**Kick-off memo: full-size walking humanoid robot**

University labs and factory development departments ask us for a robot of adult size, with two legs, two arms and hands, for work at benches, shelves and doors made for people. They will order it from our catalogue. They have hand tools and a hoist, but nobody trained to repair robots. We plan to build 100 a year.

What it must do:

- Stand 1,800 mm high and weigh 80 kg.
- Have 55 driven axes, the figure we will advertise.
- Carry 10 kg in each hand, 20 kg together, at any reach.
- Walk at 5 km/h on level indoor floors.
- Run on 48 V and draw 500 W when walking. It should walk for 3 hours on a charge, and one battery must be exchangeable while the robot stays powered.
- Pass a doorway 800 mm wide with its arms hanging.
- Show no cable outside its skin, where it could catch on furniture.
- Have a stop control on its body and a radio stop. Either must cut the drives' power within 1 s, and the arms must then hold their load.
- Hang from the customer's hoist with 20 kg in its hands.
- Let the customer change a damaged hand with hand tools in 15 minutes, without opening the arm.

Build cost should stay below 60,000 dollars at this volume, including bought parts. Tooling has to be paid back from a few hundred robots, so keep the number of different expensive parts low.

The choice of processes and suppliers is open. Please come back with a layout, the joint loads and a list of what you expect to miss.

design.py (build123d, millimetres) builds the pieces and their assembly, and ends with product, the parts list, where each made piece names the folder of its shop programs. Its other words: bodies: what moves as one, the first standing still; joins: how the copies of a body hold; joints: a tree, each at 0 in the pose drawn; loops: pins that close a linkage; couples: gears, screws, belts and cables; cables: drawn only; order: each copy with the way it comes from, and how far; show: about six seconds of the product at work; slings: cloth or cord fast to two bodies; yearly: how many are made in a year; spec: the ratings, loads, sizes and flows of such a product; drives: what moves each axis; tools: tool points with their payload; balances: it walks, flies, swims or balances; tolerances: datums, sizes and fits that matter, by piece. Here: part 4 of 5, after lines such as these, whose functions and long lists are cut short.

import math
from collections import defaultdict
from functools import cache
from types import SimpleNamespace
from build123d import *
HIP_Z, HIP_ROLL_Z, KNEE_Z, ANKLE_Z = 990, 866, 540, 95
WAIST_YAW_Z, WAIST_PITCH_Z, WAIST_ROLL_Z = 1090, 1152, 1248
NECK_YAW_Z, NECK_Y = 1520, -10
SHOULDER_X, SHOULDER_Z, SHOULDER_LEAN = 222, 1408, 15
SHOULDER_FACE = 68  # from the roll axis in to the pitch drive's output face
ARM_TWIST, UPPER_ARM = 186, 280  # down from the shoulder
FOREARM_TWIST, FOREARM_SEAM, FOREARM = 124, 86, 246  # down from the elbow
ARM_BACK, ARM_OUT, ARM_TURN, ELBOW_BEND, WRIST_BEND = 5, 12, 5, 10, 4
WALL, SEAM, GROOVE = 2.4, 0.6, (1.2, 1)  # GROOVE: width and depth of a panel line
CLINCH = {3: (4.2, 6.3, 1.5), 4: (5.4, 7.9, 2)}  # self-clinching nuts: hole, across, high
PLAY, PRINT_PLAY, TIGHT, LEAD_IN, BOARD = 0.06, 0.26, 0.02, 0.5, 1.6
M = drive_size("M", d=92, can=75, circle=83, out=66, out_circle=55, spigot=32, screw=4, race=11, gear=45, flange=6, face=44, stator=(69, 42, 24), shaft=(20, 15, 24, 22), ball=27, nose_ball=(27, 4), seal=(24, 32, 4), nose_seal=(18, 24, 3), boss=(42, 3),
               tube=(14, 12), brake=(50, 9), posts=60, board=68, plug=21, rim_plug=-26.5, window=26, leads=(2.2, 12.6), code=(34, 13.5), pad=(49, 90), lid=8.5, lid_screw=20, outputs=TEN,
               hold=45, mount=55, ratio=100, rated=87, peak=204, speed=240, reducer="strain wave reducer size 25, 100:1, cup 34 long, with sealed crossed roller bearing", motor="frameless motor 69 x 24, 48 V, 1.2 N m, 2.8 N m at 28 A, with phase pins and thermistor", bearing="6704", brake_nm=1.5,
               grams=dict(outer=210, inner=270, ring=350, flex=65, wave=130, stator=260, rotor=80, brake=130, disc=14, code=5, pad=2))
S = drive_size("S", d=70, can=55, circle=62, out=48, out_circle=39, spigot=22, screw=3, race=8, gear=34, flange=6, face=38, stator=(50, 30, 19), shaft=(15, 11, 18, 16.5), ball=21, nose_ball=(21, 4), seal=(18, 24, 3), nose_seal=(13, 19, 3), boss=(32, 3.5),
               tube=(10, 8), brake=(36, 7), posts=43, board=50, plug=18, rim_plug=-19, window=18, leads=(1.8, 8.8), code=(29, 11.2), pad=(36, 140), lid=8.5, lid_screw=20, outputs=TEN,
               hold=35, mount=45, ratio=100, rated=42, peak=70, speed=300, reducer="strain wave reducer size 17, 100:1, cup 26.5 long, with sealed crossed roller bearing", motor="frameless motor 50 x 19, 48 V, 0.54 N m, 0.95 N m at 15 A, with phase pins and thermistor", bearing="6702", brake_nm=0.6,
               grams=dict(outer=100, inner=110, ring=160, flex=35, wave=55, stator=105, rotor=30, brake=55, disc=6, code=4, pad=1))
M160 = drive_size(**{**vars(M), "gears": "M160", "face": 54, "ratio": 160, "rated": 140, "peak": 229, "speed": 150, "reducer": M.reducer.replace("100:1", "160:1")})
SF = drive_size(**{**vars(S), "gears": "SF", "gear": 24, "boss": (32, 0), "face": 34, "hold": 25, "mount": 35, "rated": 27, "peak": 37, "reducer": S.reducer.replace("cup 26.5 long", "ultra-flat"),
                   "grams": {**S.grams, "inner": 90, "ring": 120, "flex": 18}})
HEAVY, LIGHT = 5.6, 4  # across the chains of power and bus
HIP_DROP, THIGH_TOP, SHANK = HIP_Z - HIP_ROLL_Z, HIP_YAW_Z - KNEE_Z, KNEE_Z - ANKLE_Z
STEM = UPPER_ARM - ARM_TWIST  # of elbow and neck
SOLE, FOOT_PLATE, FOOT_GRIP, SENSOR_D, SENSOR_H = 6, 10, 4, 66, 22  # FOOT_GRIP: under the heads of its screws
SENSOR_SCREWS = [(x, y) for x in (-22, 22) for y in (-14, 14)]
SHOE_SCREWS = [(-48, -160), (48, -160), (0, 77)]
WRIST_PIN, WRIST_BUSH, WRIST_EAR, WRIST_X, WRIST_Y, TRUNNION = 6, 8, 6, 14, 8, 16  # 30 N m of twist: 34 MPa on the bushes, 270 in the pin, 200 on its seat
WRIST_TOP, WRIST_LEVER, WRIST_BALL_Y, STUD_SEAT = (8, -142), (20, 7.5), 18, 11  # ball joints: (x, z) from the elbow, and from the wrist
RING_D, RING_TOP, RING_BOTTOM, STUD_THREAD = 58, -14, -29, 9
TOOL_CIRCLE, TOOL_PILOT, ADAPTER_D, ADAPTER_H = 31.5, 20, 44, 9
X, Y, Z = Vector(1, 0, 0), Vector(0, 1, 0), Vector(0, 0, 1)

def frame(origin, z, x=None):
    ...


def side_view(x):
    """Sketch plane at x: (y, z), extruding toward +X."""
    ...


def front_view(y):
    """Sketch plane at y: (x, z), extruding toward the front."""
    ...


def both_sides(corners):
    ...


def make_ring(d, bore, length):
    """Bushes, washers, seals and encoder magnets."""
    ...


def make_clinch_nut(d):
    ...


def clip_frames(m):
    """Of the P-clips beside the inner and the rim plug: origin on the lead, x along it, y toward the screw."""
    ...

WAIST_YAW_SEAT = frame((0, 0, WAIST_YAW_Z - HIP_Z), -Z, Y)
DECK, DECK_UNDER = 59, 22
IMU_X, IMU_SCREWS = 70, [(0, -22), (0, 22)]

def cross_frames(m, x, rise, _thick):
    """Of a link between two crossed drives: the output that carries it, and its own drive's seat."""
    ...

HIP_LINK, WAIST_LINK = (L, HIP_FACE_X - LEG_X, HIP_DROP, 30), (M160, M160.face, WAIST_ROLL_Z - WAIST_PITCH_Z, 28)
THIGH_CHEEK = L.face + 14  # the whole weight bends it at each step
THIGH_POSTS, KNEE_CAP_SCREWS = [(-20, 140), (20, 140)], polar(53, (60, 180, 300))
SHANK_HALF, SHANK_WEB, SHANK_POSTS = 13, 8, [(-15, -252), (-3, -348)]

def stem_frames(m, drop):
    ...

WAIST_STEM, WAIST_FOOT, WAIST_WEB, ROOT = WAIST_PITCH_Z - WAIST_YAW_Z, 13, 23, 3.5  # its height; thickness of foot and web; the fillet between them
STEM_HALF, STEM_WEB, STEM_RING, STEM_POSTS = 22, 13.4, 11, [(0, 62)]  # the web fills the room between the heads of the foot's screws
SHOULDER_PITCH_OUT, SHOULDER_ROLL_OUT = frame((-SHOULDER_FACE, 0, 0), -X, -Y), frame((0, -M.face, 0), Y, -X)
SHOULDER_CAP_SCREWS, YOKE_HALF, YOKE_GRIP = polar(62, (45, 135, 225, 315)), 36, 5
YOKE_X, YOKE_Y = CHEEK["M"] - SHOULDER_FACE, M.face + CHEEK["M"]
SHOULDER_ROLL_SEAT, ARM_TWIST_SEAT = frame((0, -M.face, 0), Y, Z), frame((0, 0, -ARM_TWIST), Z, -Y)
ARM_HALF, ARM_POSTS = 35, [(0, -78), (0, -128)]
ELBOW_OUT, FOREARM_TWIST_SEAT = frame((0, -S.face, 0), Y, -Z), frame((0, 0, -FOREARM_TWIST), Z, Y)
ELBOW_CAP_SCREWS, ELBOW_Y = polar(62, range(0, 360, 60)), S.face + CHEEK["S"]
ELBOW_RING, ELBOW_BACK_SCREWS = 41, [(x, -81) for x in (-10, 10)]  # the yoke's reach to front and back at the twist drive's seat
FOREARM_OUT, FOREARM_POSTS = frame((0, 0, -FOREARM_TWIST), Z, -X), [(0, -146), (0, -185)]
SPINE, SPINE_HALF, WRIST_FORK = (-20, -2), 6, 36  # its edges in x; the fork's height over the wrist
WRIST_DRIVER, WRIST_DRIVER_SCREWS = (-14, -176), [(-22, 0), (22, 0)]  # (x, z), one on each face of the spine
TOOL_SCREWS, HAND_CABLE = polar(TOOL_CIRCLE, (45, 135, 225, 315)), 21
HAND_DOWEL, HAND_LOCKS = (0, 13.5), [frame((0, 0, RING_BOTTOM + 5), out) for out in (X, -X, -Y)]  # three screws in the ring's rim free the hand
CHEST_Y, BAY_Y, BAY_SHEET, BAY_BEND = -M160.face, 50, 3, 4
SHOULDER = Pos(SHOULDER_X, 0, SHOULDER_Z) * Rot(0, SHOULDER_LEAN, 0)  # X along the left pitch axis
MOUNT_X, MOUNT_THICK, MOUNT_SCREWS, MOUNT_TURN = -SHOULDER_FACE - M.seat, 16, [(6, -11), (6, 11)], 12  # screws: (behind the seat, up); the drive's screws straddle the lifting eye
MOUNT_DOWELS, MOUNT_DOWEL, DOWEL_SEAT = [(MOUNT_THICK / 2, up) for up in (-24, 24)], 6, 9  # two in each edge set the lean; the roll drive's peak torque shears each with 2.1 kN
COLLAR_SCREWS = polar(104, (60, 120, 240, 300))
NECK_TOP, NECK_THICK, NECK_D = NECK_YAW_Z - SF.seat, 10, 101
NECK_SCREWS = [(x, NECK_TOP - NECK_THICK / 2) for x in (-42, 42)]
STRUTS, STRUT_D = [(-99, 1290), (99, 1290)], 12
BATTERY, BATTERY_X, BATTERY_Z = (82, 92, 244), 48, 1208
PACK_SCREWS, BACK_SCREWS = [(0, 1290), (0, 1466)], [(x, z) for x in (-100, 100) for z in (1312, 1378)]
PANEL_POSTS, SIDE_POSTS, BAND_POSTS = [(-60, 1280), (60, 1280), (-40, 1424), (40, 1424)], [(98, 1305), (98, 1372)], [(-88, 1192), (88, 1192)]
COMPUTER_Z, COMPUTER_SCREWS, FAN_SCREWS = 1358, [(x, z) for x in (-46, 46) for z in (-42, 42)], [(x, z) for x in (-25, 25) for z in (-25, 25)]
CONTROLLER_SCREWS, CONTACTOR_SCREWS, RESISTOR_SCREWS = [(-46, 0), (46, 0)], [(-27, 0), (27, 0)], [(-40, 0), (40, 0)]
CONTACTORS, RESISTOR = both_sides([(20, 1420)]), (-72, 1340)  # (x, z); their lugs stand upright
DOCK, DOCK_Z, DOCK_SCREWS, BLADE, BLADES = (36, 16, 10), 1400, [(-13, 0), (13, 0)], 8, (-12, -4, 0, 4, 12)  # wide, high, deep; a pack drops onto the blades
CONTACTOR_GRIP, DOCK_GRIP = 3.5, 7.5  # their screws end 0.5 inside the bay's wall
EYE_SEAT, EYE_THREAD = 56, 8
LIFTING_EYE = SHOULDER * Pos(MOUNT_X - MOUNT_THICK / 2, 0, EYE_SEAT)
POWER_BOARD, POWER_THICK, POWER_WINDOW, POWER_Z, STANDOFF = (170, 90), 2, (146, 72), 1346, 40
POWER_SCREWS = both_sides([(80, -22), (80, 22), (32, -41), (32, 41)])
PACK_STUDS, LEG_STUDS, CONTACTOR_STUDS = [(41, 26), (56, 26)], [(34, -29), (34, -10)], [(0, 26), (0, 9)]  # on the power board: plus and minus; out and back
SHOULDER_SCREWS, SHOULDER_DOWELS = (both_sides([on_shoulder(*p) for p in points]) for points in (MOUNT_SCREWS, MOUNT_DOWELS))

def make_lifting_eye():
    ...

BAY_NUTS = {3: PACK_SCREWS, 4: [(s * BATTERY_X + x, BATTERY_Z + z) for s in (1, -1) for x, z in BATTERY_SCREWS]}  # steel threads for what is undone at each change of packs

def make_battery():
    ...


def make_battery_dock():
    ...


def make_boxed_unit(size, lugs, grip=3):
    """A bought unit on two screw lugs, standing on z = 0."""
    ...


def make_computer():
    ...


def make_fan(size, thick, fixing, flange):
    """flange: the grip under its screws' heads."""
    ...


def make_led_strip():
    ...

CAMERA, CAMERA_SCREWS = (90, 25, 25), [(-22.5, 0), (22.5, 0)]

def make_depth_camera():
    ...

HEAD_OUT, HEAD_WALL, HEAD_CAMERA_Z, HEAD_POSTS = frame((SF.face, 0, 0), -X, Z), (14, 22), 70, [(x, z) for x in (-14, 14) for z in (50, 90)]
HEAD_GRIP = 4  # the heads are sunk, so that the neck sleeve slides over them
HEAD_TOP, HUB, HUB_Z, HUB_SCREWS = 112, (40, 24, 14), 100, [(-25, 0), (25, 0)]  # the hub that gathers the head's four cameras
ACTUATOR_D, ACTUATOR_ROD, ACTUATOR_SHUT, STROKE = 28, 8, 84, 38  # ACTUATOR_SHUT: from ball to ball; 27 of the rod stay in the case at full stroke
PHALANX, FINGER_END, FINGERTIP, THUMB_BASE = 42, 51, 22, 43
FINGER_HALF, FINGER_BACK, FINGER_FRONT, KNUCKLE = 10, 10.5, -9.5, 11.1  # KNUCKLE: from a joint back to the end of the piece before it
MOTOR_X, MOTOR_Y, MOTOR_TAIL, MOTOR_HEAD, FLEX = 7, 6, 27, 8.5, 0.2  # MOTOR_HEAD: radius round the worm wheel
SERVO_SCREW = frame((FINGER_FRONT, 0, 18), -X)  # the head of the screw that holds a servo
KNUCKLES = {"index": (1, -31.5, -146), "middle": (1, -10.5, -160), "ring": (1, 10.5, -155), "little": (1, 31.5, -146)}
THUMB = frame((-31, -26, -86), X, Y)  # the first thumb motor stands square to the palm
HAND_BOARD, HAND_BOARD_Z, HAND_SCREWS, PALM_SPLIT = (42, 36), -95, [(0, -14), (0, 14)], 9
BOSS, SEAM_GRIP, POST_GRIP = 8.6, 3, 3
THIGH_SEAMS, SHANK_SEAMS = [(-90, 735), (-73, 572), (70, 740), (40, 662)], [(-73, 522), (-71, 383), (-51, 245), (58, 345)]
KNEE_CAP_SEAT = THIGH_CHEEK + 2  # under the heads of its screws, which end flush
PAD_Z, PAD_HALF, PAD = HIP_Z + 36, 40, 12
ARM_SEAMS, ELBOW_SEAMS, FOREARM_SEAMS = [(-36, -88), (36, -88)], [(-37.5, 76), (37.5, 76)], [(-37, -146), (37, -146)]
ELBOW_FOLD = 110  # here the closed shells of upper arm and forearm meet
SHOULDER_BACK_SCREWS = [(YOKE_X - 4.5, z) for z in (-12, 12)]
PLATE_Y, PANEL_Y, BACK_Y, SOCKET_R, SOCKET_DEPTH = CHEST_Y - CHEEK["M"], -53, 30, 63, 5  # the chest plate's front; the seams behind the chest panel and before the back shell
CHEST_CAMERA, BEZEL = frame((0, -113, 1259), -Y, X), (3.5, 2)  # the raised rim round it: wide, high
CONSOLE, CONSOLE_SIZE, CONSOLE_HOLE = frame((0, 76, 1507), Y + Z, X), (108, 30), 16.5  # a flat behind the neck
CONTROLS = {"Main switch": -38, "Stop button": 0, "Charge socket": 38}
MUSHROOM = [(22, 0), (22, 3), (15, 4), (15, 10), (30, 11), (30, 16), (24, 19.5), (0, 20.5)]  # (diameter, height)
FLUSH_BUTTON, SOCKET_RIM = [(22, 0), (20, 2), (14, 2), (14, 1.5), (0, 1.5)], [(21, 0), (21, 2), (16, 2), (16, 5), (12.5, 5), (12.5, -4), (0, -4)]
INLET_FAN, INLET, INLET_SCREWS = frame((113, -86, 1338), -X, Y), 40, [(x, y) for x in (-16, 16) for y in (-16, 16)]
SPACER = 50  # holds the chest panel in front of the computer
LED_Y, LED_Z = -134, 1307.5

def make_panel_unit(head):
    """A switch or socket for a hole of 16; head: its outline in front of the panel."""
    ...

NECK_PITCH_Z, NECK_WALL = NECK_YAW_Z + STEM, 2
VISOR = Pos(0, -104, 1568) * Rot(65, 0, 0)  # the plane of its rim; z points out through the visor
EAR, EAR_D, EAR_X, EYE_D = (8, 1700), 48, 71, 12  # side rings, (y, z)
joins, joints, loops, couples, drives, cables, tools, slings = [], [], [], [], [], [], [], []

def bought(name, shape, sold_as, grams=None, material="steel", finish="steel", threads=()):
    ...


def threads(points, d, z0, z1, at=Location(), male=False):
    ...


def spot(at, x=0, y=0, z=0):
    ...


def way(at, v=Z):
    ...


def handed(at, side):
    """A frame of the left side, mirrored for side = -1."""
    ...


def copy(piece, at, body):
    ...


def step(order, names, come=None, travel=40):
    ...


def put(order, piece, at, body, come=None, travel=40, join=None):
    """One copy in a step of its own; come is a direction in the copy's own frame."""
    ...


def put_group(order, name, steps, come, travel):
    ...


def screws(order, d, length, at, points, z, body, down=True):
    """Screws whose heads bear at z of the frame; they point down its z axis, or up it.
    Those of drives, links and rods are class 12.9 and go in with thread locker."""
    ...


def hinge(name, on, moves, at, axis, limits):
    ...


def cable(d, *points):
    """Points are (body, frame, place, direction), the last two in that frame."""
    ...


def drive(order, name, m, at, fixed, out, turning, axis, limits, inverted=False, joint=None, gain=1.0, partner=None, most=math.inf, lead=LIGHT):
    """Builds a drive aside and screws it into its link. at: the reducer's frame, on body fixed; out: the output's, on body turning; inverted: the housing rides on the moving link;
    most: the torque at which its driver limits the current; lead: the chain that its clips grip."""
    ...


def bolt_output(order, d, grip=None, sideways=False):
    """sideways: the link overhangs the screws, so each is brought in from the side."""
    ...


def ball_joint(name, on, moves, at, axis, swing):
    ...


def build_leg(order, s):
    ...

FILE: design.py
for size in CLINCH:
    bought(f"Clinch nut M{size}", lambda d=size: make_clinch_nut(d), f"CLINCH M{size}")
bought("Battery", make_battery, "lithium-ion pack 48 V 18 Ah, 80 A peak, with docking socket, protection board, thermistor, fuse, precharge, and an output switch with enable line", 4300, "PC-ABS V0", "dark grey plastic")
bought("Computer", make_computer, "perception computer 48 V 60 W with heat sink", 620, "aluminium", "black anodised aluminium", threads(FAN_SCREWS, 3, 38, 30))
bought("Fan", lambda: make_fan(60, 15, FAN_SCREWS, 15), "fan 60 x 15, 12 V 2 W", 35, "PBT", "black plastic")
bought("Inlet fan", lambda: make_fan(INLET, 20, INLET_SCREWS, 4), "fan 40 x 20, 12 V 2 W, 7 l/s, 110 Pa", 30, "PBT", "black plastic")
bought("Battery dock", make_battery_dock, "blade connector for battery packs, 80 A peak, two power and three signal blades, with leads", 25, "PBT", "black plastic")
bought("Brake resistor", lambda: make_boxed_unit((70, 34, 20), RESISTOR_SCREWS), "aluminium-clad brake resistor 2.2 ohm, 3 kJ in a pulse, with a thermal cut-out in series", 110, "aluminium", "aluminium")
bought("Lifting eye", make_lifting_eye, "lifting eye bolt M8 with high collar, 140 kg", 60, finish="stainless steel", threads=threads([(0, 0)], EYE_THREAD, 0, -13, male=True))
bought("Motion controller", lambda: make_boxed_unit((80, 60, 22), CONTROLLER_SCREWS), "real-time motion and safety controller 48 V 8 W, six CAN FD buses, radio stop", 160, "aluminium", "aluminium")
bought("Contactor", lambda: make_boxed_unit((44, 32, 38), CONTACTOR_SCREWS, CONTACTOR_GRIP), "DC contactor 100 A, coil 48 V 2 W, with precharge, mirror contact and 0.5 s drop-out delay", 170, "PA6", "black plastic")
bought("Inertial unit", lambda: make_boxed_unit((30, 34, 13), IMU_SCREWS), "inertial sensor 48 V 0.5 W, CAN", 25, "aluminium", "orange paint")
bought("Depth camera", make_depth_camera, "stereo depth camera 90 x 25 x 25, 5 V 3 W, with microphones", 72, "aluminium", "dark grey paint", threads(CAMERA_SCREWS, 3, 0, 6))
bought("Surround camera", lambda: make_ring(EYE_D, 0, 16), "USB fisheye camera 12 x 16, 5 V 0.6 W", 6, "aluminium", "black plastic")
bought("Camera hub", lambda: make_boxed_unit(HUB, HUB_SCREWS), "embedded USB 3 hub 5 V 0.5 W, four latching ports", 20, "aluminium", "black anodised aluminium")
bought("LED strip", make_led_strip, "blue LED strip 84 x 8, 12 V 1 W", 2, "FR4", "white plastic")
PANEL_THREAD = [{"male": True, "d": 16, "pitch": 1, "from": [0, 0, 0], "to": [0, 0, -10]}]
bought("Stop button", lambda: make_panel_unit(MUSHROOM), "emergency stop switch 16 mm, mushroom head 30, turn to release, two break contacts", 23, "PA6", "red plastic", PANEL_THREAD)
bought("Main switch", lambda: make_panel_unit(FLUSH_BUTTON), "flush latching push switch 16 mm", 14, "PA6", "black plastic", PANEL_THREAD)
bought("Charge socket", lambda: make_panel_unit(SOCKET_RIM), "keyed panel socket 16 mm, two poles and pilot, 60 V 10 A", 16, "PA6", "black plastic", PANEL_THREAD)
bought("Stop button nut", lambda: make_ring(21, 16, 4), "ring nut M16x1", 2, "PA6", "black plastic", [{"male": False, "d": 16, "pitch": 1, "from": [0, 0, 0], "to": [0, 0, 4]}])


def close_shell(order, outer, inner, at, body, seams, posts, post_x, s=1):
    """The half with the posts goes onto the frame first; then the other closes on it. s = -1 for mirrored pieces."""
    first = math.copysign(1, post_x)
    halves = {1: outer, -1: inner}
    name = put(order, halves[first], at, body, X * (s * first), 90)
    screws(order, 3, 8, at * side_view(0).location, posts, s * (post_x + first * POST_GRIP), body, down=s * first > 0)
    put(order, halves[-first], at, body, X * (-s * first), 90)
    screws(order, 2.9, 9.5, at * side_view(0).location, seams, -s * SEAM_GRIP, body, down=s < 0)
    return name


def dress_thigh(order, leg):
    s, own, thigh = leg.s, leg.own, leg.knee.turning
    leg.shell = close_shell(order, f"{own} outer thigh shell", f"{own} inner thigh shell", leg.at_floor, thigh, THIGH_SEAMS, [(y, KNEE_Z + z) for y, z in THIGH_POSTS], THIGH_CHEEK, s)
    for half in ("outer", "inner"):
        put(order, f"{own} {half} knee insert", leg.at_floor, thigh, -Y, join=(f"{own} {half} thigh shell-1", "glue"))
    put(order, f"{own} knee cap", leg.at_knee, thigh, X * s)
    screws(order, 3, 8, leg.at_knee * side_view(0).location, KNEE_CAP_SCREWS, s * KNEE_CAP_SEAT, thigh, down=s > 0)


def dress_shank(order, leg):
    close_shell(order, f"{leg.own} outer shank shell", f"{leg.own} inner shank shell", leg.at_floor, leg.knee.fixed, SHANK_SEAMS, [(y, KNEE_Z + z) for y, z in SHANK_POSTS], -SHANK_HALF, leg.s)
    shoe = []
    put(shoe, "Shoe", leg.at_floor, leg.foot)
    plate = put(shoe, "Foot plate", leg.at_floor * Pos(0, 0, SOLE), leg.foot, -Z)
    screws(shoe, 2.9, 13, leg.at_floor, SHOE_SCREWS, SOLE + FOOT_PLATE - FOOT_GRIP, leg.foot, down=False)
    put_group(order, f"{leg.side} shoe", shoe, -Z, 140)
    screws(order, 5, 12, leg.at_floor, SENSOR_SCREWS, SOLE + FOOT_PLATE - FOOT_GRIP, leg.foot, down=False)
    put(order, "Sole", leg.at_floor, leg.foot, -Z, join=(plate, "glue"))


def build_waist(order):
    at_stem, at_link = Pos(0, 0, WAIST_PITCH_Z) * Rot(0, 0, 180), Pos(0, 0, WAIST_ROLL_Z) * Rot(0, 180, 0)
    yaw_out, pitch_seat = (at_stem * f for f in stem_frames(M160, WAIST_STEM))
    pitch_out, roll_seat = (at_link * f for f in cross_frames(*WAIST_LINK))
    yaw = drive(order, "waist yaw", M, Pos(0, 0, HIP_Z) * WAIST_YAW_SEAT, "pelvis", yaw_out, "waist", Z, (-42, 42))
    put(order, "Waist stem", at_stem, "waist", Z)
    bolt_output(order, yaw)
    pitch = drive(order, "waist pitch", M160, pitch_seat, "waist", pitch_out, "waist link", X, (-15, 45))
    put(order, "Waist link", at_link, "waist link", X)
    bolt_output(order, pitch)
    roll = drive(order, "waist roll", M160, roll_seat, "waist link", frame((0, CHEST_Y, WAIST_ROLL_Z), Y, Z), "torso", Y, (-20, 20), most=158)  # what the waist link bears
    put(order, "Chest plate", Location(), "torso", -Y)
    bolt_output(order, roll)
    return SimpleNamespace(yaw=yaw, pitch=pitch, roll=roll)


def shoulder_seat(s):
    return handed(SHOULDER * frame((-SHOULDER_FACE, 0, 0), -X, Y), s)


def build_torso(order):
    front, chest, bay = front_view(PLATE_Y), front_view(CHEST_Y), front_view(BAY_Y)
    for s in (1, -1):
        steps, at = [], shoulder_seat(s) * Pos(0, 0, M.seat)
        mount = put(steps, "Shoulder mount", at, "torso")
        for name, x, out in (("Chest dowel", CHEST_Y, -X), ("Bay dowel", BAY_Y, X)):
            for z, y in MOUNT_DOWELS:
                put(steps, name, at * frame((x, y, z), out) * Pos(0, 0, -DOWEL_SEAT), "torso", Z, 20, (mount, "press"))
        put_group(order, f"{'left' if s > 0 else 'right'} shoulder mount", steps, Y, 40)
    put(order, "Neck mount", Pos(0, NECK_Y, NECK_TOP), "torso", Y)
    for x, z in STRUTS:
        put(order, "Strut", frame((x, (CHEST_Y + BAY_Y) / 2, z), Y), "torso", Z)
    screws(order, 5, 16, front, SHOULDER_SCREWS + STRUTS, 0, "torso")
    screws(order, 4, 16, front, NECK_SCREWS, 0, "torso")
    at = front.location * Pos(0, COMPUTER_Z)
    put(order, "Computer", at, "torso", Z)
    screws(order, 3, 45, at, COMPUTER_SCREWS, 38, "torso")
    put(order, "Fan", at * Pos(0, 0, 38), "torso", Z)
    screws(order, 3, 20, at, FAN_SCREWS, 53, "torso")
    at = frame((0, CHEST_Y, COMPUTER_Z), Y, X)
    put(order, "Motion controller", at, "torso", Z)
    screws(order, 3, 8, at, CONTROLLER_SCREWS, 3, "torso")
    at = frame((RESISTOR[0], CHEST_Y, RESISTOR[1]), Y, Z)
    put(order, "Brake resistor", at, "torso", Z)
    screws(order, 3, 8, at, RESISTOR_SCREWS, 3, "torso")

    steps = []
    panel = put(steps, "Chest panel", Location(), "torso")
    for x, z in PANEL_POSTS:
        put(steps, "Insert", frame((x, PLATE_Y - SPACER, z), Y), "torso", Z, join=(panel, "press"))
        put(steps, "Spacer", frame((x, PLATE_Y, z), Y), "torso", Z)
    bar = put(steps, "Light bar", Location(), "torso", -Y, join=(panel, "glue"))
    put(steps, "LED strip", frame((0, LED_Y, LED_Z), Y, X), "torso", Z, join=(bar, "glue"))
    put(steps, "Depth camera", CHEST_CAMERA, "torso", Z)
    screws(steps, 3, 8, CHEST_CAMERA, CAMERA_SCREWS, -POST_GRIP, "torso", down=False)
    put(order, "Waist band", Location(), "torso", -Y, 160)
    put_group(order, "chest", steps, (-Y + Z * 0.1).normalized(), 180)
    for s, side in ((1, "Left"), (-1, "Right")):
        steps = []
        put(steps, f"{side} chest side", Location(), "torso")
        put(steps, "Inlet fan", handed(INLET_FAN, s), "torso", Z)
        screws(steps, 2.9, 13, handed(INLET_FAN, s), INLET_SCREWS, 4, "torso")
        put_group(order, f"{side.lower()} flank", steps, X * s, 80)
    screws(order, 5, 16, chest, PANEL_POSTS, 0, "torso", down=False)
    screws(order, 2.9, 16, chest, both_sides(SIDE_POSTS) + BAND_POSTS, 0, "torso", down=False)

    steps, at = [], bay.location * Pos(0, POWER_Z)
    wall = put(steps, "Battery bay", Location(), "torso")
    for d, points in BAY_NUTS.items():
        for point in points:
            put(steps, f"Clinch nut M{d}", bay.location * Pos(*point), "torso", Z, 20, (wall, "press"))
    for x, z in CONTACTORS:
        put(steps, "Contactor", seat := frame((x, BAY_Y, z), -Y, Z), "torso", Z)
        screws(steps, 3, 6, seat, CONTACTOR_SCREWS, CONTACTOR_GRIP, "torso")
    for x, z in POWER_SCREWS:
        put(steps, "Standoff", at * Pos(x, z, STANDOFF), "torso", Z, 20)
    put(steps, "Power board", at * Pos(0, 0, STANDOFF + POWER_THICK) * Rot(0, 180, 0), "torso", -Z)  # its parts face the window
    screws(steps, 3, 8, at, POWER_SCREWS, STANDOFF + POWER_THICK, "torso")
    for s in (1, -1):
        put(steps, "Battery dock", at := frame((s * BATTERY_X, BAY_Y + BAY_SHEET, DOCK_Z), Y, -X), "torso", Z)
        screws(steps, 3, 10, at, DOCK_SCREWS, DOCK_GRIP, "torso")
    put_group(order, "bay", steps, Y, 80)
    screws(order, 5, 12, bay, SHOULDER_SCREWS + STRUTS, -BAY_SHEET, "torso", down=False)
    screws(order, 4, 12, bay, NECK_SCREWS, -BAY_SHEET, "torso", down=False)
    steps = []
    put(steps, "Back shell", Location(), "torso")
    for name, x in CONTROLS.items():
        put(steps, name, CONSOLE * Pos(x, 0, 0), "torso", Z)
        put(steps, "Stop button nut", CONSOLE * Pos(x, 0, -WALL - 4), "torso", -Z)
    put_group(order, "back", steps, Y, 130)
    screws(order, 3, 6, bay, BACK_SCREWS, -BAY_SHEET - POST_GRIP, "torso", down=False)


def fit_batteries(order):
    bay = front_view(BAY_Y + BAY_SHEET)
    for s in (1, -1):
        order.append({"put": [copy("Battery", Pos(s * BATTERY_X, BAY_Y + BAY_SHEET, BATTERY_Z), "torso")], "path": [[0, 0, BLADE + 1], [0, 110, 0]]})
    screws(order, 4, 10, bay, BAY_NUTS[4], -5, "torso", down=False)
    put(order, "Back pack", Location(), "torso", Y, 110)
    screws(order, 3, 8, bay, PACK_SCREWS, -POST_GRIP, "torso", down=False)


def build_head(order):
    at = Pos(0, NECK_Y, NECK_PITCH_Z)
    yaw_out, pitch_seat = (at * f for f in stem_frames(SF, STEM))
    yaw = drive(order, "neck yaw", SF, frame((0, NECK_Y, NECK_YAW_Z), -Z, -Y), "torso", yaw_out, "neck", Z, (-70, 70), most=10)
    put(order, "Neck stem", at, "neck", Z)
    bolt_output(order, yaw)
    pitch = drive(order, "neck pitch", SF, pitch_seat, "neck", at * HEAD_OUT, "head", X, (-30, 30), most=10)
    put(order, "Head frame", at, "head", X)
    bolt_output(order, pitch, HEAD_GRIP)
    camera = at * frame((0, HEAD_WALL[0], HEAD_CAMERA_Z), -Y, X)
    put(order, "Depth camera", camera, "head", Z)
    screws(order, 3, 12, camera, CAMERA_SCREWS, HEAD_WALL[0] - HEAD_WALL[1], "head", down=False)
    hub = at * frame((0, HEAD_WALL[0], HUB_Z), -Y, X)
    put(order, "Camera hub", hub, "head", Z)
    screws(order, 3, 8, hub, HUB_SCREWS, 3, "head")
    put(order, "Neck sleeve", Pos(0, NECK_Y, NECK_TOP), "torso", Z, 240, ("Neck mount-1", "glue"))
    steps = []
    shell = put(steps, "Head shell", Location(), "head")
    put(steps, "Surround camera", frame((0, 53, EAR[1] - 16), Y), "head", Z, join=(shell, "glue"))
    for s in (1, -1):
        put(steps, "Surround camera", frame((s * (EAR_X - 14), *EAR), X * s), "head", Z, join=(shell, "glue"))
        put(steps, "Ear ring", frame((s * (EAR_X - 5), *EAR), X * s), "head", Z, join=(shell, "glue"))
    put(steps, "Visor", VISOR, "head", Z, 80, (shell, "glue"))
    put_group(order, "helmet", steps, Z, 180)
    screws(order, 3, 8, at * front_view(HEAD_WALL[1]).location, HEAD_POSTS, -POST_GRIP, "head", down=False)
    return SimpleNamespace(yaw=yaw, pitch=pitch, at=at, camera=camera, hub=hub)


def finger_joint(order, s, name, motor_at, on, part, axis, limits, built=None):
    """Screws a motor into its holder and pins the next part to its hub; built: the steps of a group that this part carries."""
    motor, hub = copy("Finger motor", motor_at, on), copy("Finger hub", motor_at * Rot(90, 0, 0), name)
    step(order, [motor, hub], way(motor_at, -Z), 30)
    screws(order, 2, 6, motor_at * SERVO_SCREW, [(0, 0)], 0, on)
    if built:
        put_group(order, name, built, way(motor_at, -Z), 30)
    else:
        step(order, [part], way(motor_at, -Z), 30)
    put(order, "Finger pin", motor_at * Rot(-90 * s, 0, 0), name, -Z if "index" in name else Z, 2 * FINGER_HALF + 2, (part, "press"))
    hinge(name, on, name, spot(motor_at), axis, limits)
    drives.append({"joint": name, "by": [motor, hub], "rated": 0.5, "peak": 1.2, "speed": 150})


def build_finger(order, s, name, at, on, chain, limits):
    """chain: the pieces from the knuckle out."""
    for k, piece in enumerate(chain):
        joint = f"{name} {k + 1}"
        part = copy(piece, at, joint)
        finger_joint(order, s, joint, at, on, part, way(at, Y), limits[k])
        if piece == "Phalanx":
            nose, depth, r = at * Rot(0, max(limits[k][1], 45), 0), 3 - limits[k][1] / 10, MOTOR_HEAD + 0.4  # the lead is taped round the servo's head; its loop unrolls as the joint closes
            cable(FLEX, (on, at, (4, 0, MOTOR_TAIL), Z), (on, at, (MOTOR_X + 1, 0, MOTOR_TAIL), -Z), (on, at, (MOTOR_X + 1, 0, KNUCKLE), -Z), (on, at, (r, 0, 0), -Z), (on, nose, (r + 0.1, 0, 0), -Z), (joint, at, (depth, 0, -r - 2.4), -Z),
                  (joint, at, (depth / 2 + 3, 0, -r - 5), (1, 0, -0.1)), (joint, at, (MOTOR_X - 0.7, 0, MOTOR_TAIL - PHALANX), -Z))
            at, on = at * Pos(0, 0, -PHALANX), joint
    length = FINGERTIP if piece == "Fingertip" else FINGER_END
    put(order, "Finger pad", at * frame((FINGER_FRONT + 1, 0, 7.8 - length), X), joint, -Z, 4, (part, "glue"))


def build_hand(order, s, side, flange_at):
    hand, own = f"{side} hand", side.title()
    at = flange_at * Rot(0, 0, 90 - 90 * s)
    palm = put(order, f"{own} palm", at, hand)
    for x, y in TOOL_SCREWS:
        put(order, "Insert", at * Pos(x, y, RING_BOTTOM), hand, Z, join=(palm, "press"))
    for finger, (x, y, z) in KNUCKLES.items():
        knuckle = at * handed(Pos(x, y, z), s)
        build_finger(order, s, f"{side} {finger}", knuckle, hand, ["Phalanx", "Phalanx", "Fingertip"] if finger == "index" else ["Phalanx", "Finger end"], [(0, 90)] * 3)
        cable(FLEX, (hand, at, (s * (BOARD + 2), y / 2, HAND_BOARD_Z - 11), (s, y / 20, -1)), (hand, knuckle, (MOTOR_X, 0, -114 - z), -Z), (hand, knuckle, (MOTOR_X, 0, MOTOR_TAIL + 2.4), -Z), (hand, knuckle, (MOTOR_X - 1.6, 0, MOTOR_TAIL), (-1, 0, -1)))
    base_at, motor_at = at * handed(frame(THUMB.position, Z, -X), s), at * handed(THUMB, s)
    thumb = []  # built aside, where a driver reaches its screws
    base = put(thumb, "Thumb base", base_at, f"{side} thumb turn")
    build_finger(thumb, s, f"{side} thumb", base_at * Pos(0, 0, -THUMB_BASE), f"{side} thumb turn", ["Phalanx", "Fingertip"], [(-75, 15), (0, 90)])
    finger_joint(order, s, f"{side} thumb turn", motor_at, hand, base, way(at, Z * s), (-20, 50), thumb)
    cable(FLEX, (hand, at, (s * -0.1, -18, THUMB.position.Z), X * -s), (hand, motor_at, (4, 0, MOTOR_TAIL), -Z))
    cable(FLEX, (hand, motor_at, (4, 1, MOTOR_TAIL), Z), (hand, motor_at, (MOTOR_X + 1, 0, MOTOR_TAIL), -Z), (hand, motor_at, (MOTOR_X + 1, 0, KNUCKLE), -Z), (hand, motor_at, (MOTOR_HEAD + 0.4, 0, 0), -Z), (hand, motor_at, (2.4, 0, -8.6), (-1, 0, -0.3)),
          *[(f"{side} thumb turn", base_at, *point) for point in (((8.7, 0, -6), -Z), ((3, 0, -11), -X), ((-3, 0, -13), -Z), ((2, 0, -15), X), ((MOTOR_X - 1, 0, MOTOR_TAIL - THUMB_BASE), (1, 0, -1)))])
    board = at * frame((0, 0, HAND_BOARD_Z), X * s, Y * s)
    put(order, "Hand board", board, hand, Z)
    put(order, f"{own} hand cover", at, hand, X * s)
    screws(order, 2.2, 16, board, HAND_SCREWS, 11, hand)
    adapter = put(order, "Hand adapter", flange_at, hand, Z)
    screws(order, 5, 12, flange_at, TOOL_SCREWS, RING_BOTTOM + ADAPTER_H - 5, hand)
    put(order, "Hand dowel", flange_at * Pos(*HAND_DOWEL, RING_BOTTOM), hand, Z, join=(adapter, "press"))
    # The rated load lies on the palm, or hangs in four fingers that their worms lock: 1.0 N m each at the most, 1.4 at a footfall, which is 150 MPa in the wheel's teeth. A pinch holds 1.7 kg, and 4 for a moment.
    tools.append({"on": palm, "at": spot(at, -s * 20, 0, -114), "payload_kg": 10})
    return at

def build_arm(order, s):
    side = "left" if s > 0 else "right"
    yoke, upper, elbow, fork, forearm, cross, hand = (f"{side} {n}" for n in ("shoulder", "upper arm", "elbow stem", "elbow yoke", "forearm", "wrist cross", "hand"))
    at_yoke = Rot(0, 0, 90 - 90 * s) * SHOULDER * Rot(s * ARM_BACK, 0, 0)  # in each of these frames X points outward
    at_upper = at_yoke * Rot(0, -SHOULDER_LEAN - ARM_OUT, 0)
    at_elbow = at_upper * Pos(0, 0, -UPPER_ARM) * Rot(0, 0, s * ARM_TURN)
    at_fore = at_elbow * Rot(0, ELBOW_BEND, 0)
    at_wrist = at_fore * Pos(0, 0, -FOREARM) * Rot(0, -WRIST_BEND, 0)
    facing = Rot(0, 0, 90 - 90 * s)  # turns a piece so that its cap faces forward on either arm
    yoke_at, frame_at, fork_at = at_yoke * Rot(90 - 90 * s, 0, 0), at_upper * facing, at_fore * facing
    stem_at = at_elbow * facing * frame((0, 0, 0), -Z, -Y)
    twist_out, elbow_seat = (stem_at * f for f in stem_frames(S, STEM))

    pitch = drive(order, f"{side} shoulder pitch", M, shoulder_seat(s) * Rot(0, 0, MOUNT_TURN + 180), "torso", yoke_at * SHOULDER_PITCH_OUT, yoke, way(at_yoke, X * -s), (ARM_BACK - 160, ARM_BACK + 170))
    socket = Rot(0, 0, 90 - 90 * s) * SHOULDER * frame((MOUNT_X, 0, 0), -X, -Y)
    put(order, "Shoulder socket", socket, "torso", -Z, 70)
    screws(order, 3, 8, socket, COLLAR_SCREWS, -POST_GRIP, "torso", down=False)
    put(order, "Lifting eye", handed(LIFTING_EYE, s), "torso", Z)
    put(order, "Shoulder yoke", yoke_at, yoke, X)
    bolt_output(order, pitch, YOKE_GRIP)

    arm = []
    put(arm, "Upper arm frame", frame_at, upper)
    roll = drive(arm, f"{side} shoulder roll", M, frame_at * SHOULDER_ROLL_SEAT, upper, yoke_at * SHOULDER_ROLL_OUT, yoke, way(at_yoke, -Y), (-22 - ARM_OUT, 140 - ARM_OUT), inverted=True)
    twist = drive(arm, f"{side} arm twist", S, frame_at * ARM_TWIST_SEAT, upper, twist_out, elbow, way(at_upper, Z * s), (-60 - ARM_TURN, 240 - ARM_TURN))
    put(arm, "Stem", stem_at, elbow, Z)
    bolt_output(arm, twist, sideways=True)
    bend = drive(arm, f"{side} elbow", S, elbow_seat, elbow, fork_at * ELBOW_OUT, fork, way(at_elbow, Y), (-15 - ELBOW_BEND, ELBOW_FOLD - ELBOW_BEND))  # it folds until the shells nearly meet
    put(arm, "Elbow yoke", fork_at, fork, -Y)
    bolt_output(arm, bend)
    turn = drive(arm, f"{side} forearm twist", SF, fork_at * FOREARM_TWIST_SEAT, fork, at_fore * FOREARM_OUT, forearm, way(at_fore, Z * -s), (-60 - ARM_TURN, 240 - ARM_TURN), most=30)  # what the wrist's fork bears
    spine = put(arm, "Forearm frame", at_fore, forearm, -Z)
    bolt_output(arm, turn)
    drivers = [at_fore * frame((WRIST_DRIVER[0], y, WRIST_DRIVER[1]), Y * y, Z) for y in (-SPINE_HALF, SPINE_HALF)]
    for at in drivers:
        put(arm, "Wrist driver", at, forearm, Z)
        screws(arm, 3, 8, at, WRIST_DRIVER_SCREWS, 3, forearm)
    for tilt in (90, -90):
        put(arm, "Wrist bush", at_wrist * Rot(tilt, 0, 0) * Pos(0, 0, WRIST_Y), forearm, -Z, WRIST_EAR + 0.2, (spine, "press"))  # drawn in by a mandrel through the ear

    steps = []
    flange = put(steps, "Wrist flange", at_wrist, hand)
    for tilt in (90, -90):
        put(steps, "Wrist bush", at_wrist * Rot(0, tilt, 0) * Pos(0, 0, WRIST_X), hand, -Z, WRIST_EAR + 2, (flange, "press"))
    spider = put(steps, "Wrist cross", at_wrist, cross, Z)
    for x in (WRIST_X + WRIST_EAR - TRUNNION, -WRIST_X - WRIST_EAR):
        put(steps, "Wrist trunnion", at_wrist * frame((x, 0, 0), X), cross, -Z, join=(spider, "press"))
    put_group(arm, f"{side} wrist", steps, way(at_fore, -Z), 40)
    put(arm, "Wrist pin", at_wrist * frame((0, -WRIST_Y - WRIST_EAR, 0), Y), cross, Z, join=(spider, "press"))
    axes = (f"{side} wrist roll", f"{side} wrist pitch")
    hinge(axes[0], forearm, cross, spot(at_wrist), way(at_wrist, Y), (WRIST_BEND - 35, WRIST_BEND + 65))
    hinge(axes[1], cross, hand, spot(at_wrist), way(at_wrist, X * -s), (-25, 25))  # the controller narrows this near both ends of the roll
    for k, y in enumerate((-WRIST_BALL_Y, WRIST_BALL_Y)):
        case, rod = f"{side} wrist actuator {k + 1}", f"{side} wrist rod {k + 1}"
        top, bottom, outward = Vector(spot(at_fore, WRIST_TOP[0], y, WRIST_TOP[1])), Vector(spot(at_wrist, WRIST_LEVER[0], y, WRIST_LEVER[1])), Vector(way(at_fore, Y * y)).normalized()
        along, shut = (bottom - top).normalized(), round(ACTUATOR_SHUT - (bottom - top).length)
        unit = [copy("Wrist actuator", frame(top, along, outward.cross(along)), case), copy("Wrist actuator rod", frame(bottom, along, outward.cross(along)), rod)]
        step(arm, [*unit, copy("Ball stud", frame(top, outward), forearm), copy("Ball stud", frame(bottom, outward), hand)], outward)
        ball_joint(case, forearm, case, top, along, 25)
        joints.append({"name": rod, "type": "slide", "on": case, "moves": rod, "at": list(top + along * 50), "axis": list(along), "range": [shut, shut + STROKE]})
        loops.append({"between": [rod, hand], "at": list(bottom), "axis": list(outward), "type": "ball"})
        drives.append({"joint": axes[k], "by": unit, "rated": (23, 21)[k], "peak": (35, 32)[k], "speed": 250, "brake": True, "with": axes[1 - k]})  # 2 x 900 N on levers of 19.6 and 18; at the end of the roll, pitch keeps 11.9 N m

    close_shell(arm, "Outer forearm shell", "Inner forearm shell", at_fore, forearm, FOREARM_SEAMS, FOREARM_POSTS, SPINE[0])
    steps = []
    at_hand = build_hand(steps, s, side, at_wrist)
    put_group(arm, hand, steps, way(at_wrist, -Z), 40)
    for lock in HAND_LOCKS:
        screws(arm, 4, 12, at_wrist * lock, [(0, 0)], RING_D / 2 - 4, hand)
    close_shell(arm, "Outer elbow shell", "Inner elbow shell", at_elbow, elbow, ELBOW_SEAMS, STEM_POSTS, STEM_HALF)
    close_shell(arm, "Outer upper arm shell", "Inner upper arm shell", at_upper, upper, ARM_SEAMS, ARM_POSTS, -ARM_HALF)
    close_fork(arm, "{} elbow cover", fork_at, fork_at, fork, (ELBOW_CAP_SCREWS, ELBOW_Y), (ELBOW_BACK_SCREWS, ELBOW_RING))
    order += [{"group": f"{side} arm", "steps": arm}, {"put": [f"@{side} arm"], "path": [way(yoke_at, Y * 5), way(yoke_at, X * 130)]}]
    bolt_output(order, roll)
    close_fork(order, side + " {} shoulder cover", at_yoke * facing, yoke_at, yoke, (SHOULDER_CAP_SCREWS, YOKE_Y), (SHOULDER_BACK_SCREWS, M.face), 0.1 * s)
    return SimpleNamespace(s=s, side=side, pitch=pitch, roll=roll, twist=twist, bend=bend, turn=turn, yoke_at=yoke_at, frame_at=frame_at, stem_at=stem_at, fork_at=fork_at, at_fore=at_fore, drivers=drivers, at_hand=at_hand, hand=hand)


def close_fork(order, name, cover_at, at, body, front, rear, lean=0.0):
    for word, back, (points, y) in (("front", -1, front), ("rear", 1, rear)):
        put(order, name.format(word).capitalize(), cover_at, body, (Y * back + X * lean).normalized(), 70)
        screws(order, 3, 10, at * front_view(0).location, points, -back * (y + 4), body, down=back < 0)


def pull_on_cover(order, legs):
    """The soft cover is fast to the pelvis pads; its hems, in the thigh shells and under the waist band."""
    for name, back in (("Front", -1), ("Rear", 1)):
        pad = put(order, f"{name} pelvis pad", Pos(0, 0, PAD_Z), "pelvis", Y * back, join=("Pelvis-1", "glue"))
        trunk = copy(f"{name} waist cover", Location(), "pelvis")
        order.append({"put": [trunk], "in_place": "tied"})
        joins.extend([[trunk, pad, "glue"], [trunk, "Waist band-1", "glue"]])
        slings.append([trunk, "pelvis", "torso"])
        for leg in legs:
            sleeve = copy(f"{leg.own} {name.lower()} hip cover", Location(), leg.knee.turning)
            order.append({"put": [sleeve], "in_place": "tied"})
            joins.extend([[sleeve, leg.shell, "glue"], [sleeve, trunk, "sew"]])
            slings.append([sleeve, leg.knee.turning, "pelvis"])
    joins.extend([name.format("front").capitalize(), name.format("rear").capitalize(), "sew"] for name in ("{} waist cover-1", "left {} hip cover-1", "right {} hip cover-1"))


order = []
put(order, "Pelvis", Pos(0, 0, HIP_Z), "pelvis")
IMU = Pos(IMU_X, 0, HIP_Z + DECK - 6)
put(order, "Inertial unit", IMU, "pelvis", Z)
screws(order, 3, 8, IMU, IMU_SCREWS, 3, "pelvis")
legs = [build_leg(order, s) for s in (1, -1)]
waist = build_waist(order)
pull_on_cover(order, legs)
build_torso(order)
head = build_head(order)
arms = [build_arm(order, s) for s in (1, -1)]
fit_batteries(order)


# ================================================================ wiring
# 48 V pack rail (54.6 V full): two packs, 18 Ah and 80 A peak each, through their docks to studs of 85 A on the power board. Each feeds the rail through an ideal diode, so neither can charge the other.
# The main switch works the enable line of both packs. The charge socket gives 10 A, through a fuse and a diode to each pack, which also keep its pins dead.
# 48 V drive rail: through two contactors in series (100 A, on studs) to six outlets with plug-in fuses: each leg 40 A on studs of 85 A, the waist and each arm 20 A on XT60 (30 A), neck 5 A on XT30.
# A leg so has 1.9 kW for good; for a push-off the controller allows its drivers 80 A together, for 1 s. A second fuse, 20 A, guards the lighter chain to its ankle.
# Above 57 V a chopper sends braking current through a fuse of 10 A into the brake resistor, which has a thermal cut-out; the controller watches the chopper's switch.
# 48 V logic rail, 5 A, ahead of the contactors: computer and motion controller. 12 V, 1 A, from the computer: three fans and the LED strip.
# 5 V, 3 A, from the computer: the chest camera, and by one USB 3 lead (VIDEO, 1.1 A) the hub in the head, with a port for the depth camera and each fisheye camera.
# Each limb is one chain from driver board to driver board through the cable tubes: two loose PTFE cores and a twisted CAN FD pair of 1.3, drawn as the circle round them.
# HEAVY, down to the knee, has AWG 12 cores of 2.8; LIGHT has AWG 16 cores of 1.9. Each core ends in an angled pin of its own, the plus pin the thicker (45 A, and 90 A for 10 s, on L and M; 25 A on S and the hand).
# The pair ends in a latching JST GH plug, 3.8 x 4.2. One after the other, all three pass the smallest bore. A solder link ends the bus on the last board of each chain.
# Beside each plug a P-clip on the lid takes pull and twist, and keeps the pins down. The cores lie untwisted at the middle of a joint's range.
# Each driver board switches its motor's three phases (L 64 A, M 28 A, S 15 A peak, on pins of 4.5, 2 and 1.1 mm2) and its brake coil, which it holds at half voltage, and reads the winding's thermistor.
# A nonius chip under the board reads the motor's code disc, whose fine poles reach no further; a chip on top reads the output's two-pole ring.
# The arm's chain passes both wrist drivers; from each, one lead takes phases (4 A), brake and encoder to its actuator.
# Force sensors, inertial unit and hand boards end their chains. A hand board gives 24 V, 5 A and the bus to twelve servos (3 A), on six-way flat flex 3.5 wide: 1 A for a finger that draws 0.75 at most.
# Each of the stop button's two contacts lies in the coil circuit of one contactor, fed by its own safe output of the motion controller, which the radio stop also opens.
# The controller sees the coil current fail and halts the robot within the contactors' delay; then the drives are dead, and all brakes close, the wrists' too.
WORLD, VIDEO = Location(), 3.5
STUD_Y, OUTLET_Y, XT60_Y = (BAY_Y - STANDOFF + high for high in (7, 10.5, 16))  # the tops of the power board's studs and sockets


def in_clip(d, k):
    x, _, z = clip_frames(d.m)[k].position
    return along(d.fixed, d.at, ((x + 1, 0, z), -X), ((x - 1, 0, z), -X))


def inner_plug(d):
    """From the socket beside the tube through its clip."""
    return [(d.fixed, d.at, (d.m.plug + 2, 0, d.m.end - 1.4), (-1, 0, 1)), *in_clip(d, 0)]


def rim_plug(d):
    """From the socket at the rim out through its clip."""
    return [(d.fixed, d.at, (d.m.rim_plug + 2, 0, d.m.end + 0.6), (-1, 0, 0.5)), *in_clip(d, 1)]


def through(d, aside=0):
    """From the inner plug forward through the joint."""
    m = d.m
    return [*inner_plug(d), (d.fixed, d.at, (0, aside, m.end + 10.6 - m.plug), -Z), (d.turning, d.at, (0, aside, 0), -Z)]


def backward(points):
    return [(body, at, place, -Vector(to)) for body, at, place, to in points[::-1]]


def along(body, at, *points, s=1):
    """Points (place, direction) of one link; s = -1 mirrors them."""
    return [(body, at, (s * p[0], *p[1:]), (s * Vector(v).X, Vector(v).Y, Vector(v).Z)) for p, v in points]


def hop(a, route, b, d=LIGHT):
    cable(d, *through(a), *route, *backward(rim_plug(b)))


def down_the_waist(k):
    """The waist's own chain (k = 0) beside those of the legs (1, -1): through the pitch drive, and through the yaw drive."""
    e, u = 2.85 * k, -0.6 if k else 3.4  # across the bore, and toward the outside of the bends
    return (along("waist link", WORLD, ((-84 - u, e, 1196), -Z), ((-80 - u, e, WAIST_PITCH_Z + 18), (0.2, 0, -1)), ((-58, e, WAIST_PITCH_Z - u), X)) + along("waist", WORLD, ((43 if k else 37, e, WAIST_PITCH_Z + u), X)),
            along("waist", WORLD, ((38, 2 * e, 1106), -X), ((14, 1.7 * e, 1105.5), -X), ((-u, e, WAIST_YAW_Z + 2), -Z)) + along("pelvis", WORLD, ((-u, e, 996 if k else 1001), -Z)))


def wire_waist():
    pitch, yaw = down_the_waist(0)
    cable(LIGHT, *along("torso", WORLD, ((0, XT60_Y, 1315), Y), ((6, 37, 1306), (0.6, 0, -1)), ((12, 26, 1297.5), -Y), ((10, -56, 1300), -Y), ((2, -73, 1286), (-0.2, 0, -1)), ((0, -72, WAIST_ROLL_Z + 18), -Z)), *backward(through(waist.roll)))
    cable(LIGHT, *rim_plug(waist.roll), *along("waist link", WORLD, ((-62, 40, 1242), (-1, -0.3, -0.5)), ((-86, 22, 1218), (-0.2, -1, -1))), *pitch, *backward(inner_plug(waist.pitch)))
    cable(LIGHT, *rim_plug(waist.pitch), *yaw, *backward(inner_plug(waist.yaw)))
    cable(LIGHT, *rim_plug(waist.yaw), *along("pelvis", WORLD, ((14, -56, 998), (1, -0.6, 0.5)), ((40, -62, 1012), (1, 0, 0.5)), ((61, -58, 1040), Z), ((61, -38, 1055), Y)), ("pelvis", IMU, (-9, -17, 9), Y))


def wire_leg(leg):
    s, (outer, inner), ((x, plus), (_, minus)) = leg.s, leg.calf, LEG_STUDS
    pitch, yaw = down_the_waist(s)
    out = [((43, 40, 1305), (0, 0.4, -1)), ((28, 44, 1294), -X)] if s > 0 else []
    loop = along("torso", WORLD, ((x * s, STUD_Y, POWER_Z + plus), Y), ((x * s, XT60_Y, POWER_Z + plus), Y), *out,
                 ((-62, 40, 1298 - 4 * s), (-1, -0.2, -0.2)), ((3 * s - 86, 10, 1276), (-0.2, -1, -0.6)), ((3 * s - 90, -18, 1240), -Z))  # slack for the waist's roll
    cable(2.8, *along("torso", WORLD, ((x, STUD_Y, POWER_Z + minus), Y), ((x, XT60_Y, POWER_Z + plus), -Z), s=s))  # the minus core joins the chain
    cable(HEAVY, *loop, *pitch, *along("waist", WORLD, ((62, 4 * s, 1128), -Z)), *yaw,
          *along("pelvis", WORLD, ((s * 14, -20, 976), (s * 0.4, -1, 0)), ((s * 36, -61, 985), (s, 0, 0.3))), *backward(rim_plug(leg.pitch)))
    hop(leg.pitch, along(leg.pitch.turning, leg.at_hip, ((55, 2, HIP_DROP - 17), -Z), ((59, 24, 88), (0, 1, -1)), ((62, 47, 18), -Z), s=s), leg.roll, HEAVY)
    hop(leg.roll, along(leg.roll.turning, leg.at_hip, ((0, -67, -17), -Z), ((0, -67, -58), -Z), ((0, -52, -72), Y)), leg.yaw, HEAVY)
    cable(HEAVY, *through(leg.yaw), *along(leg.yaw.turning, leg.at_knee, ((0, 0, 120), -Z), ((THIGH_CHEEK - 12, 0, 81), X), ((THIGH_CHEEK - 2, 0, 70), -Z), ((THIGH_CHEEK - 2, 0, 14), -Z), s=s), *backward(through(leg.knee)))
    shank = leg.knee.fixed
    cable(HEAVY, *rim_plug(leg.knee), *along(shank, leg.at_knee, ((-43, 3, -64), (1, 0, -0.8)), s=s), (shank, leg.fuse, (13, 0, 14), -X))
    cable(LIGHT, (shank, leg.fuse, (0, 0, 20), Z), *along(shank, leg.at_knee, ((-45, -27, -82), -Z), s=s), *backward(rim_plug(outer)))
    hop(outer, along(shank, leg.at_knee, ((52.5, -27, -136), -Z), ((51, -25, -152), (-0.3, 0.1, -1)), s=s), inner)
    cable(LIGHT, *inner_plug(inner), *along(shank, leg.at_knee, ((44.5, -11, -198.5), Y), ((44.5, 1, -211), -Z), ((40, -3, -238), (-0.3, -0.2, -1)), ((22, -18, -300), -Z), ((10, -28, -395), -Z), s=s),
          *along(leg.foot, leg.at_floor, ((0, -52, 60), -Z), ((0, -SENSOR_D / 2, SOLE + FOOT_PLATE + 16), Y)))


def wire_arm(arm):
    s, forearm, (x, z) = arm.s, arm.turn.turning, WRIST_DRIVER
    cable(LIGHT, *along("torso", WORLD, ((64, XT60_Y, 1342), Y), ((68, 43, 1360), Z), ((64, 45, 1405), (-0.2, 0, 1)), ((56 - 2 * s, 45, 1437 - 8 * s), Z), s=s), *backward(rim_plug(arm.pitch)))
    cable(LIGHT, *through(arm.pitch)[:-1], *along(arm.pitch.turning, arm.yoke_at, ((-72, 1, 0), X), ((-62, -9, 0), -Y), ((-61.5, -47, 0), -Y), ((-52, -56.3, 0), X), ((-11, -55.5, 0), X)), *backward(through(arm.roll)))
    cable(LIGHT, *rim_plug(arm.roll), *along(arm.roll.fixed, arm.frame_at, ((0, 46, -43), -Y), ((4, 30, -54), (0.4, -0.4, -1)), ((21, 26, -88), -Z), ((11, 34, -102), (-1, 0, -0.3)), s=s), *backward(rim_plug(arm.twist)))
    hop(arm.twist, along(arm.twist.turning, arm.stem_at, ((-10, 0, 14 - STEM), (-1, 0, 0.4)), ((-25, 0, -62), Z), ((-25, 0, -42), Z), ((-35, 0, -32.5), -X)), arm.bend)
    hop(arm.bend, along(arm.bend.turning, arm.fork_at, ((0, -47.3, -9), -Z), ((0, -47.4, -46.5), -Z), ((0, -40.5, -53.3), Y)), arm.turn)
    cable(LIGHT, *through(arm.turn), *along(forearm, arm.at_fore, ((-3, -7, -136), (-0.4, -1, -0.5)), ((x - 2, -16, -146), (-0.6, 0.2, -1)), ((x - 5.5, -11.5, z + 17), (0, 0.3, -1))))
    cable(LIGHT, *along(forearm, arm.at_fore, ((x - 8, -11.5, z + 8), -X), ((x - 19, 0, z + 8), Y), ((x - 8, 11.5, z + 8), X)))
    for k, y in enumerate((-1, 1), 1):
        cable(2.5, (forearm, arm.at_fore, (x - 2, 14 * y, z + 4), Y * y), (f"{arm.side} wrist actuator {k}", arm.at_fore, (-0.5, 26 * y, z + 16), (1, -0.3 * y, 0.3)))
    cable(LIGHT, *along(forearm, arm.at_fore, ((x + 2, 14, z - 6), (0, 1, -1)), ((-9, 21, -200), (0.2, 0, -1)), ((-2, 20, -232), -Z)),
          *along(arm.hand, arm.at_hand, ((0, s * HAND_CABLE, RING_TOP), -Z), ((0, s * HAND_CABLE, RING_BOTTOM), -Z), ((0, s * 11, RING_BOTTOM - 9), Y * -s), ((0, 0, -48), -Z), ((s * 2, 0, -69), -Z), ((s * 6, s * 10, -79), (0, s, -0.6))))


def wire_torso():
    inside = lambda d, *points: cable(d, *along("torso", WORLD, *points))
    console = lambda x: ("torso", CONSOLE, (x, -5, -20), -Z)
    over, face, top = POWER_Z + POWER_BOARD[1] / 2 + 3.5, CHEST_Y + 22, (CHEST_Y + 11, COMPUTER_Z + 30)  # the way over the power board; the motion controller's face, and (y, z) of its top
    for s, (_, stud) in zip((1, -1), CONTACTOR_STUDS):
        mirrored = lambda *points: along("torso", WORLD, *points, s=s)
        for e, (x, z) in zip((-2.4, 2.4), PACK_STUDS):  # plus and minus of a pack, AWG 8
            cable(4.6, *mirrored(((BATTERY_X + e, BAY_Y + BAY_SHEET, DOCK_Z), -Y), ((x, STUD_Y, POWER_Z + z), (0, -0.5, -1))))
        cable(2, *mirrored(((BATTERY_X, BAY_Y + BAY_SHEET, DOCK_Z - 6), -Y), ((38, 30, over), (-0.4, -1, 0)), ((30, 0, over), -Y), ((30, face, 1380), -Y)))  # the pack's data line
        cable(1.2, console(CONTROLS["Main switch"] + s), *along("torso", WORLD, ((-60 + s, 46, 1493), -Y), ((-60 + s, 40, 1470), -Z), ((s * 47 - 8, 42, 1462), (s + 1, 0, -1))), *mirrored(((BATTERY_X + 2, 44, 1420), -Z), ((BATTERY_X, BAY_Y + BAY_SHEET, DOCK_Z + 5), Y)))  # its enable line
        cable(4.6, *mirrored(((0, STUD_Y, POWER_Z + stud), (1, 0.8, 0.5)), ((20, 34, 1398), Z)))  # to and from the contactors
        for e, end in ((0, [((27, 38, 1456), -Z), ((27, 38, 1442), -Z)]), (2, [((42, 24, 1456), (0, -1, -1)), ((38, -10, 1420), (0, -0.5, -1)), ((32, *top), -Z)])):  # one channel of the stop: to the coil, and from the controller
            cable(1.5, console(s * (2 + e)), *mirrored(((22, 46 + e, 1494), X), ((52, 42 + e, 1494), X), ((57, 42 + e, 1478), -Z), *end))
        cable(2, *mirrored(((20, 12, 1420), -Y), ((22, *top), -Z)))  # coil return and mirror contact
        for e in (0, 3):
            cable(1.5, *mirrored(((INLET_FAN.position.X - 20, INLET_FAN.position.Y - e, 1338), -X), ((52, -76 - e, 1330), -X)))  # inlet fan
    inside(4.6, ((-20, 12, 1408), -Y), ((0, -4, 1408), X), ((20, 12, 1408), Y))  # from one contactor to the other
    cable(LIGHT, console(CONTROLS["Charge socket"]), *along("torso", WORLD, ((52, 52, 1494), (1, -0.3, 0)), ((65, 44, 1478), -Z), ((72, 45, 1400), -Z), ((58, 40, 1332), -Z), ((55, OUTLET_Y + 1, 1315), -Y)))
    inside(3, ((-34, OUTLET_Y - 1.5, 1349), Y), ((-28, 30, 1366), (0.4, 0, 1)), ((-12, 14, over), -Y), ((-14, 0, over), -Y), ((-20, face, 1376), -Y))  # logic rail to the motion controller
    inside(3, ((12.5, OUTLET_Y - 6.5, 1328), Y), ((8, 34, 1350), Z), ((3, 14, over), -Y), ((2, 0, over), -Y), ((0, face, 1376), -Y))  # its six buses, and the watch on the chopper
    inside(3, ((34, OUTLET_Y - 1.5, 1349), Y), ((48, 34, 1325), -Z), ((46, 12, 1297), -Y), ((28, -40, 1318), -Y), ((28, PLATE_Y, 1318), -Y))  # logic rail to the computer
    inside(3, ((10, *top), Z), ((10, PLATE_Y, 1401), -Y))  # Ethernet, controller to computer
    for e, x in ((0, -73), (3, -62)):  # out and back
        inside(1.9, ((x, STUD_Y, 1315), (0, 1, -1)), ((x, 12, 1298), -Y), ((RESISTOR[0] + e, CHEST_Y + 20, RESISTOR[1] - 20), -Y))  # brake resistor
        inside(1.5, ((30, -110, COMPUTER_Z - e), X), ((50, -110, COMPUTER_Z - e), X), ((62, -92, COMPUTER_Z - e), Y), ((52, -76, COMPUTER_Z - e), -X))  # fan
        inside(1.5, ((20 + e, -74, 1308), -Z), ((20 + e, -90, 1298), -Y), ((20 + e, LED_Y + 2, LED_Z), -Y))  # LED strip
    inside(VIDEO, ((-14, -78, 1308), -Z), ((-4, -97, 1259), -Y), ((0, -113, 1259), -Y))  # chest camera


def wire_head():
    on_head = lambda *points, s=1: along("head", head.at, *points, s=s)
    side, y, top, ear = HUB[0] / 2, HEAD_WALL[0] - 10, HUB_Z + HUB[1] / 2, (EAR[0] - NECK_Y, EAR[1] - NECK_PITCH_Z)
    cable(LIGHT, *along("torso", WORLD, ((-50.5, OUTLET_Y, 1317), Y), ((-46, 42, 1338), (0.4, 0, 1)), ((-18, 45, 1372), (1, 0, 1)), ((0, 42, 1398), Z), ((0, 30, 1434), (0, -0.3, 1))), *backward(rim_plug(head.yaw)))
    cable(LIGHT, *through(head.yaw, -1.9), *along("neck", head.at, ((-9, -2, 13 - STEM), (-1, 0, 0.4)), ((-36, 0, -50), (-0.2, 0, 1))), *backward(rim_plug(head.pitch)))
    cable(VIDEO, *along("torso", WORLD, ((-10, -74, 1408), Z), ((-8, -58, 1440), Y), ((-5, -24, 1434), Y), ((-2.1, NECK_Y, 1450), Z)),
          *along("neck", head.at, ((-2.1, 0, 2 - STEM), Z), ((-12, 2.5, 13 - STEM), (-1, 0.2, 0.3)), ((-42, 12, -34), (-0.2, 0, 1)), ((-46, 6, -9), (0, -0.5, 1)), ((-35, 0, 0), X)),
          *on_head(((SF.face + 2, 0, 0), X), ((47, 0, 11), Z), ((51, y, 80), Z), ((side, y, HUB_Z + 7), -X)))
    cable(VIDEO, *on_head(((0, HEAD_WALL[0], HEAD_CAMERA_Z), Y), ((0, 30, HEAD_CAMERA_Z + 16), Z), ((0, 29, top), Z), ((0, 17, top + 12), -Y), ((0, y, top), -Z)))
    for s in (1, -1):
        cable(2, *on_head(((EAR_X - 14, *ear), -X), ((46, 10, 88), (-1, -1, 0.3)), ((side, y, HUB_Z - 7), -X), s=s))
    cable(2, *on_head(((0, 53 - NECK_Y, ear[1] - 16), -Y), ((-5, 38, 98), (0, -0.3, 1)), ((-9, 16, top + 10), -Y), ((-9, y, top), -Z)))


wire_waist()
wire_torso()
wire_head()
for leg, arm in zip(legs, arms):
    wire_leg(leg)
    wire_arm(arm)


def both(**moves):
    return {f"{side} {name.replace('_', ' ')}": angle for name, angle in moves.items() for side in ("left", "right")}
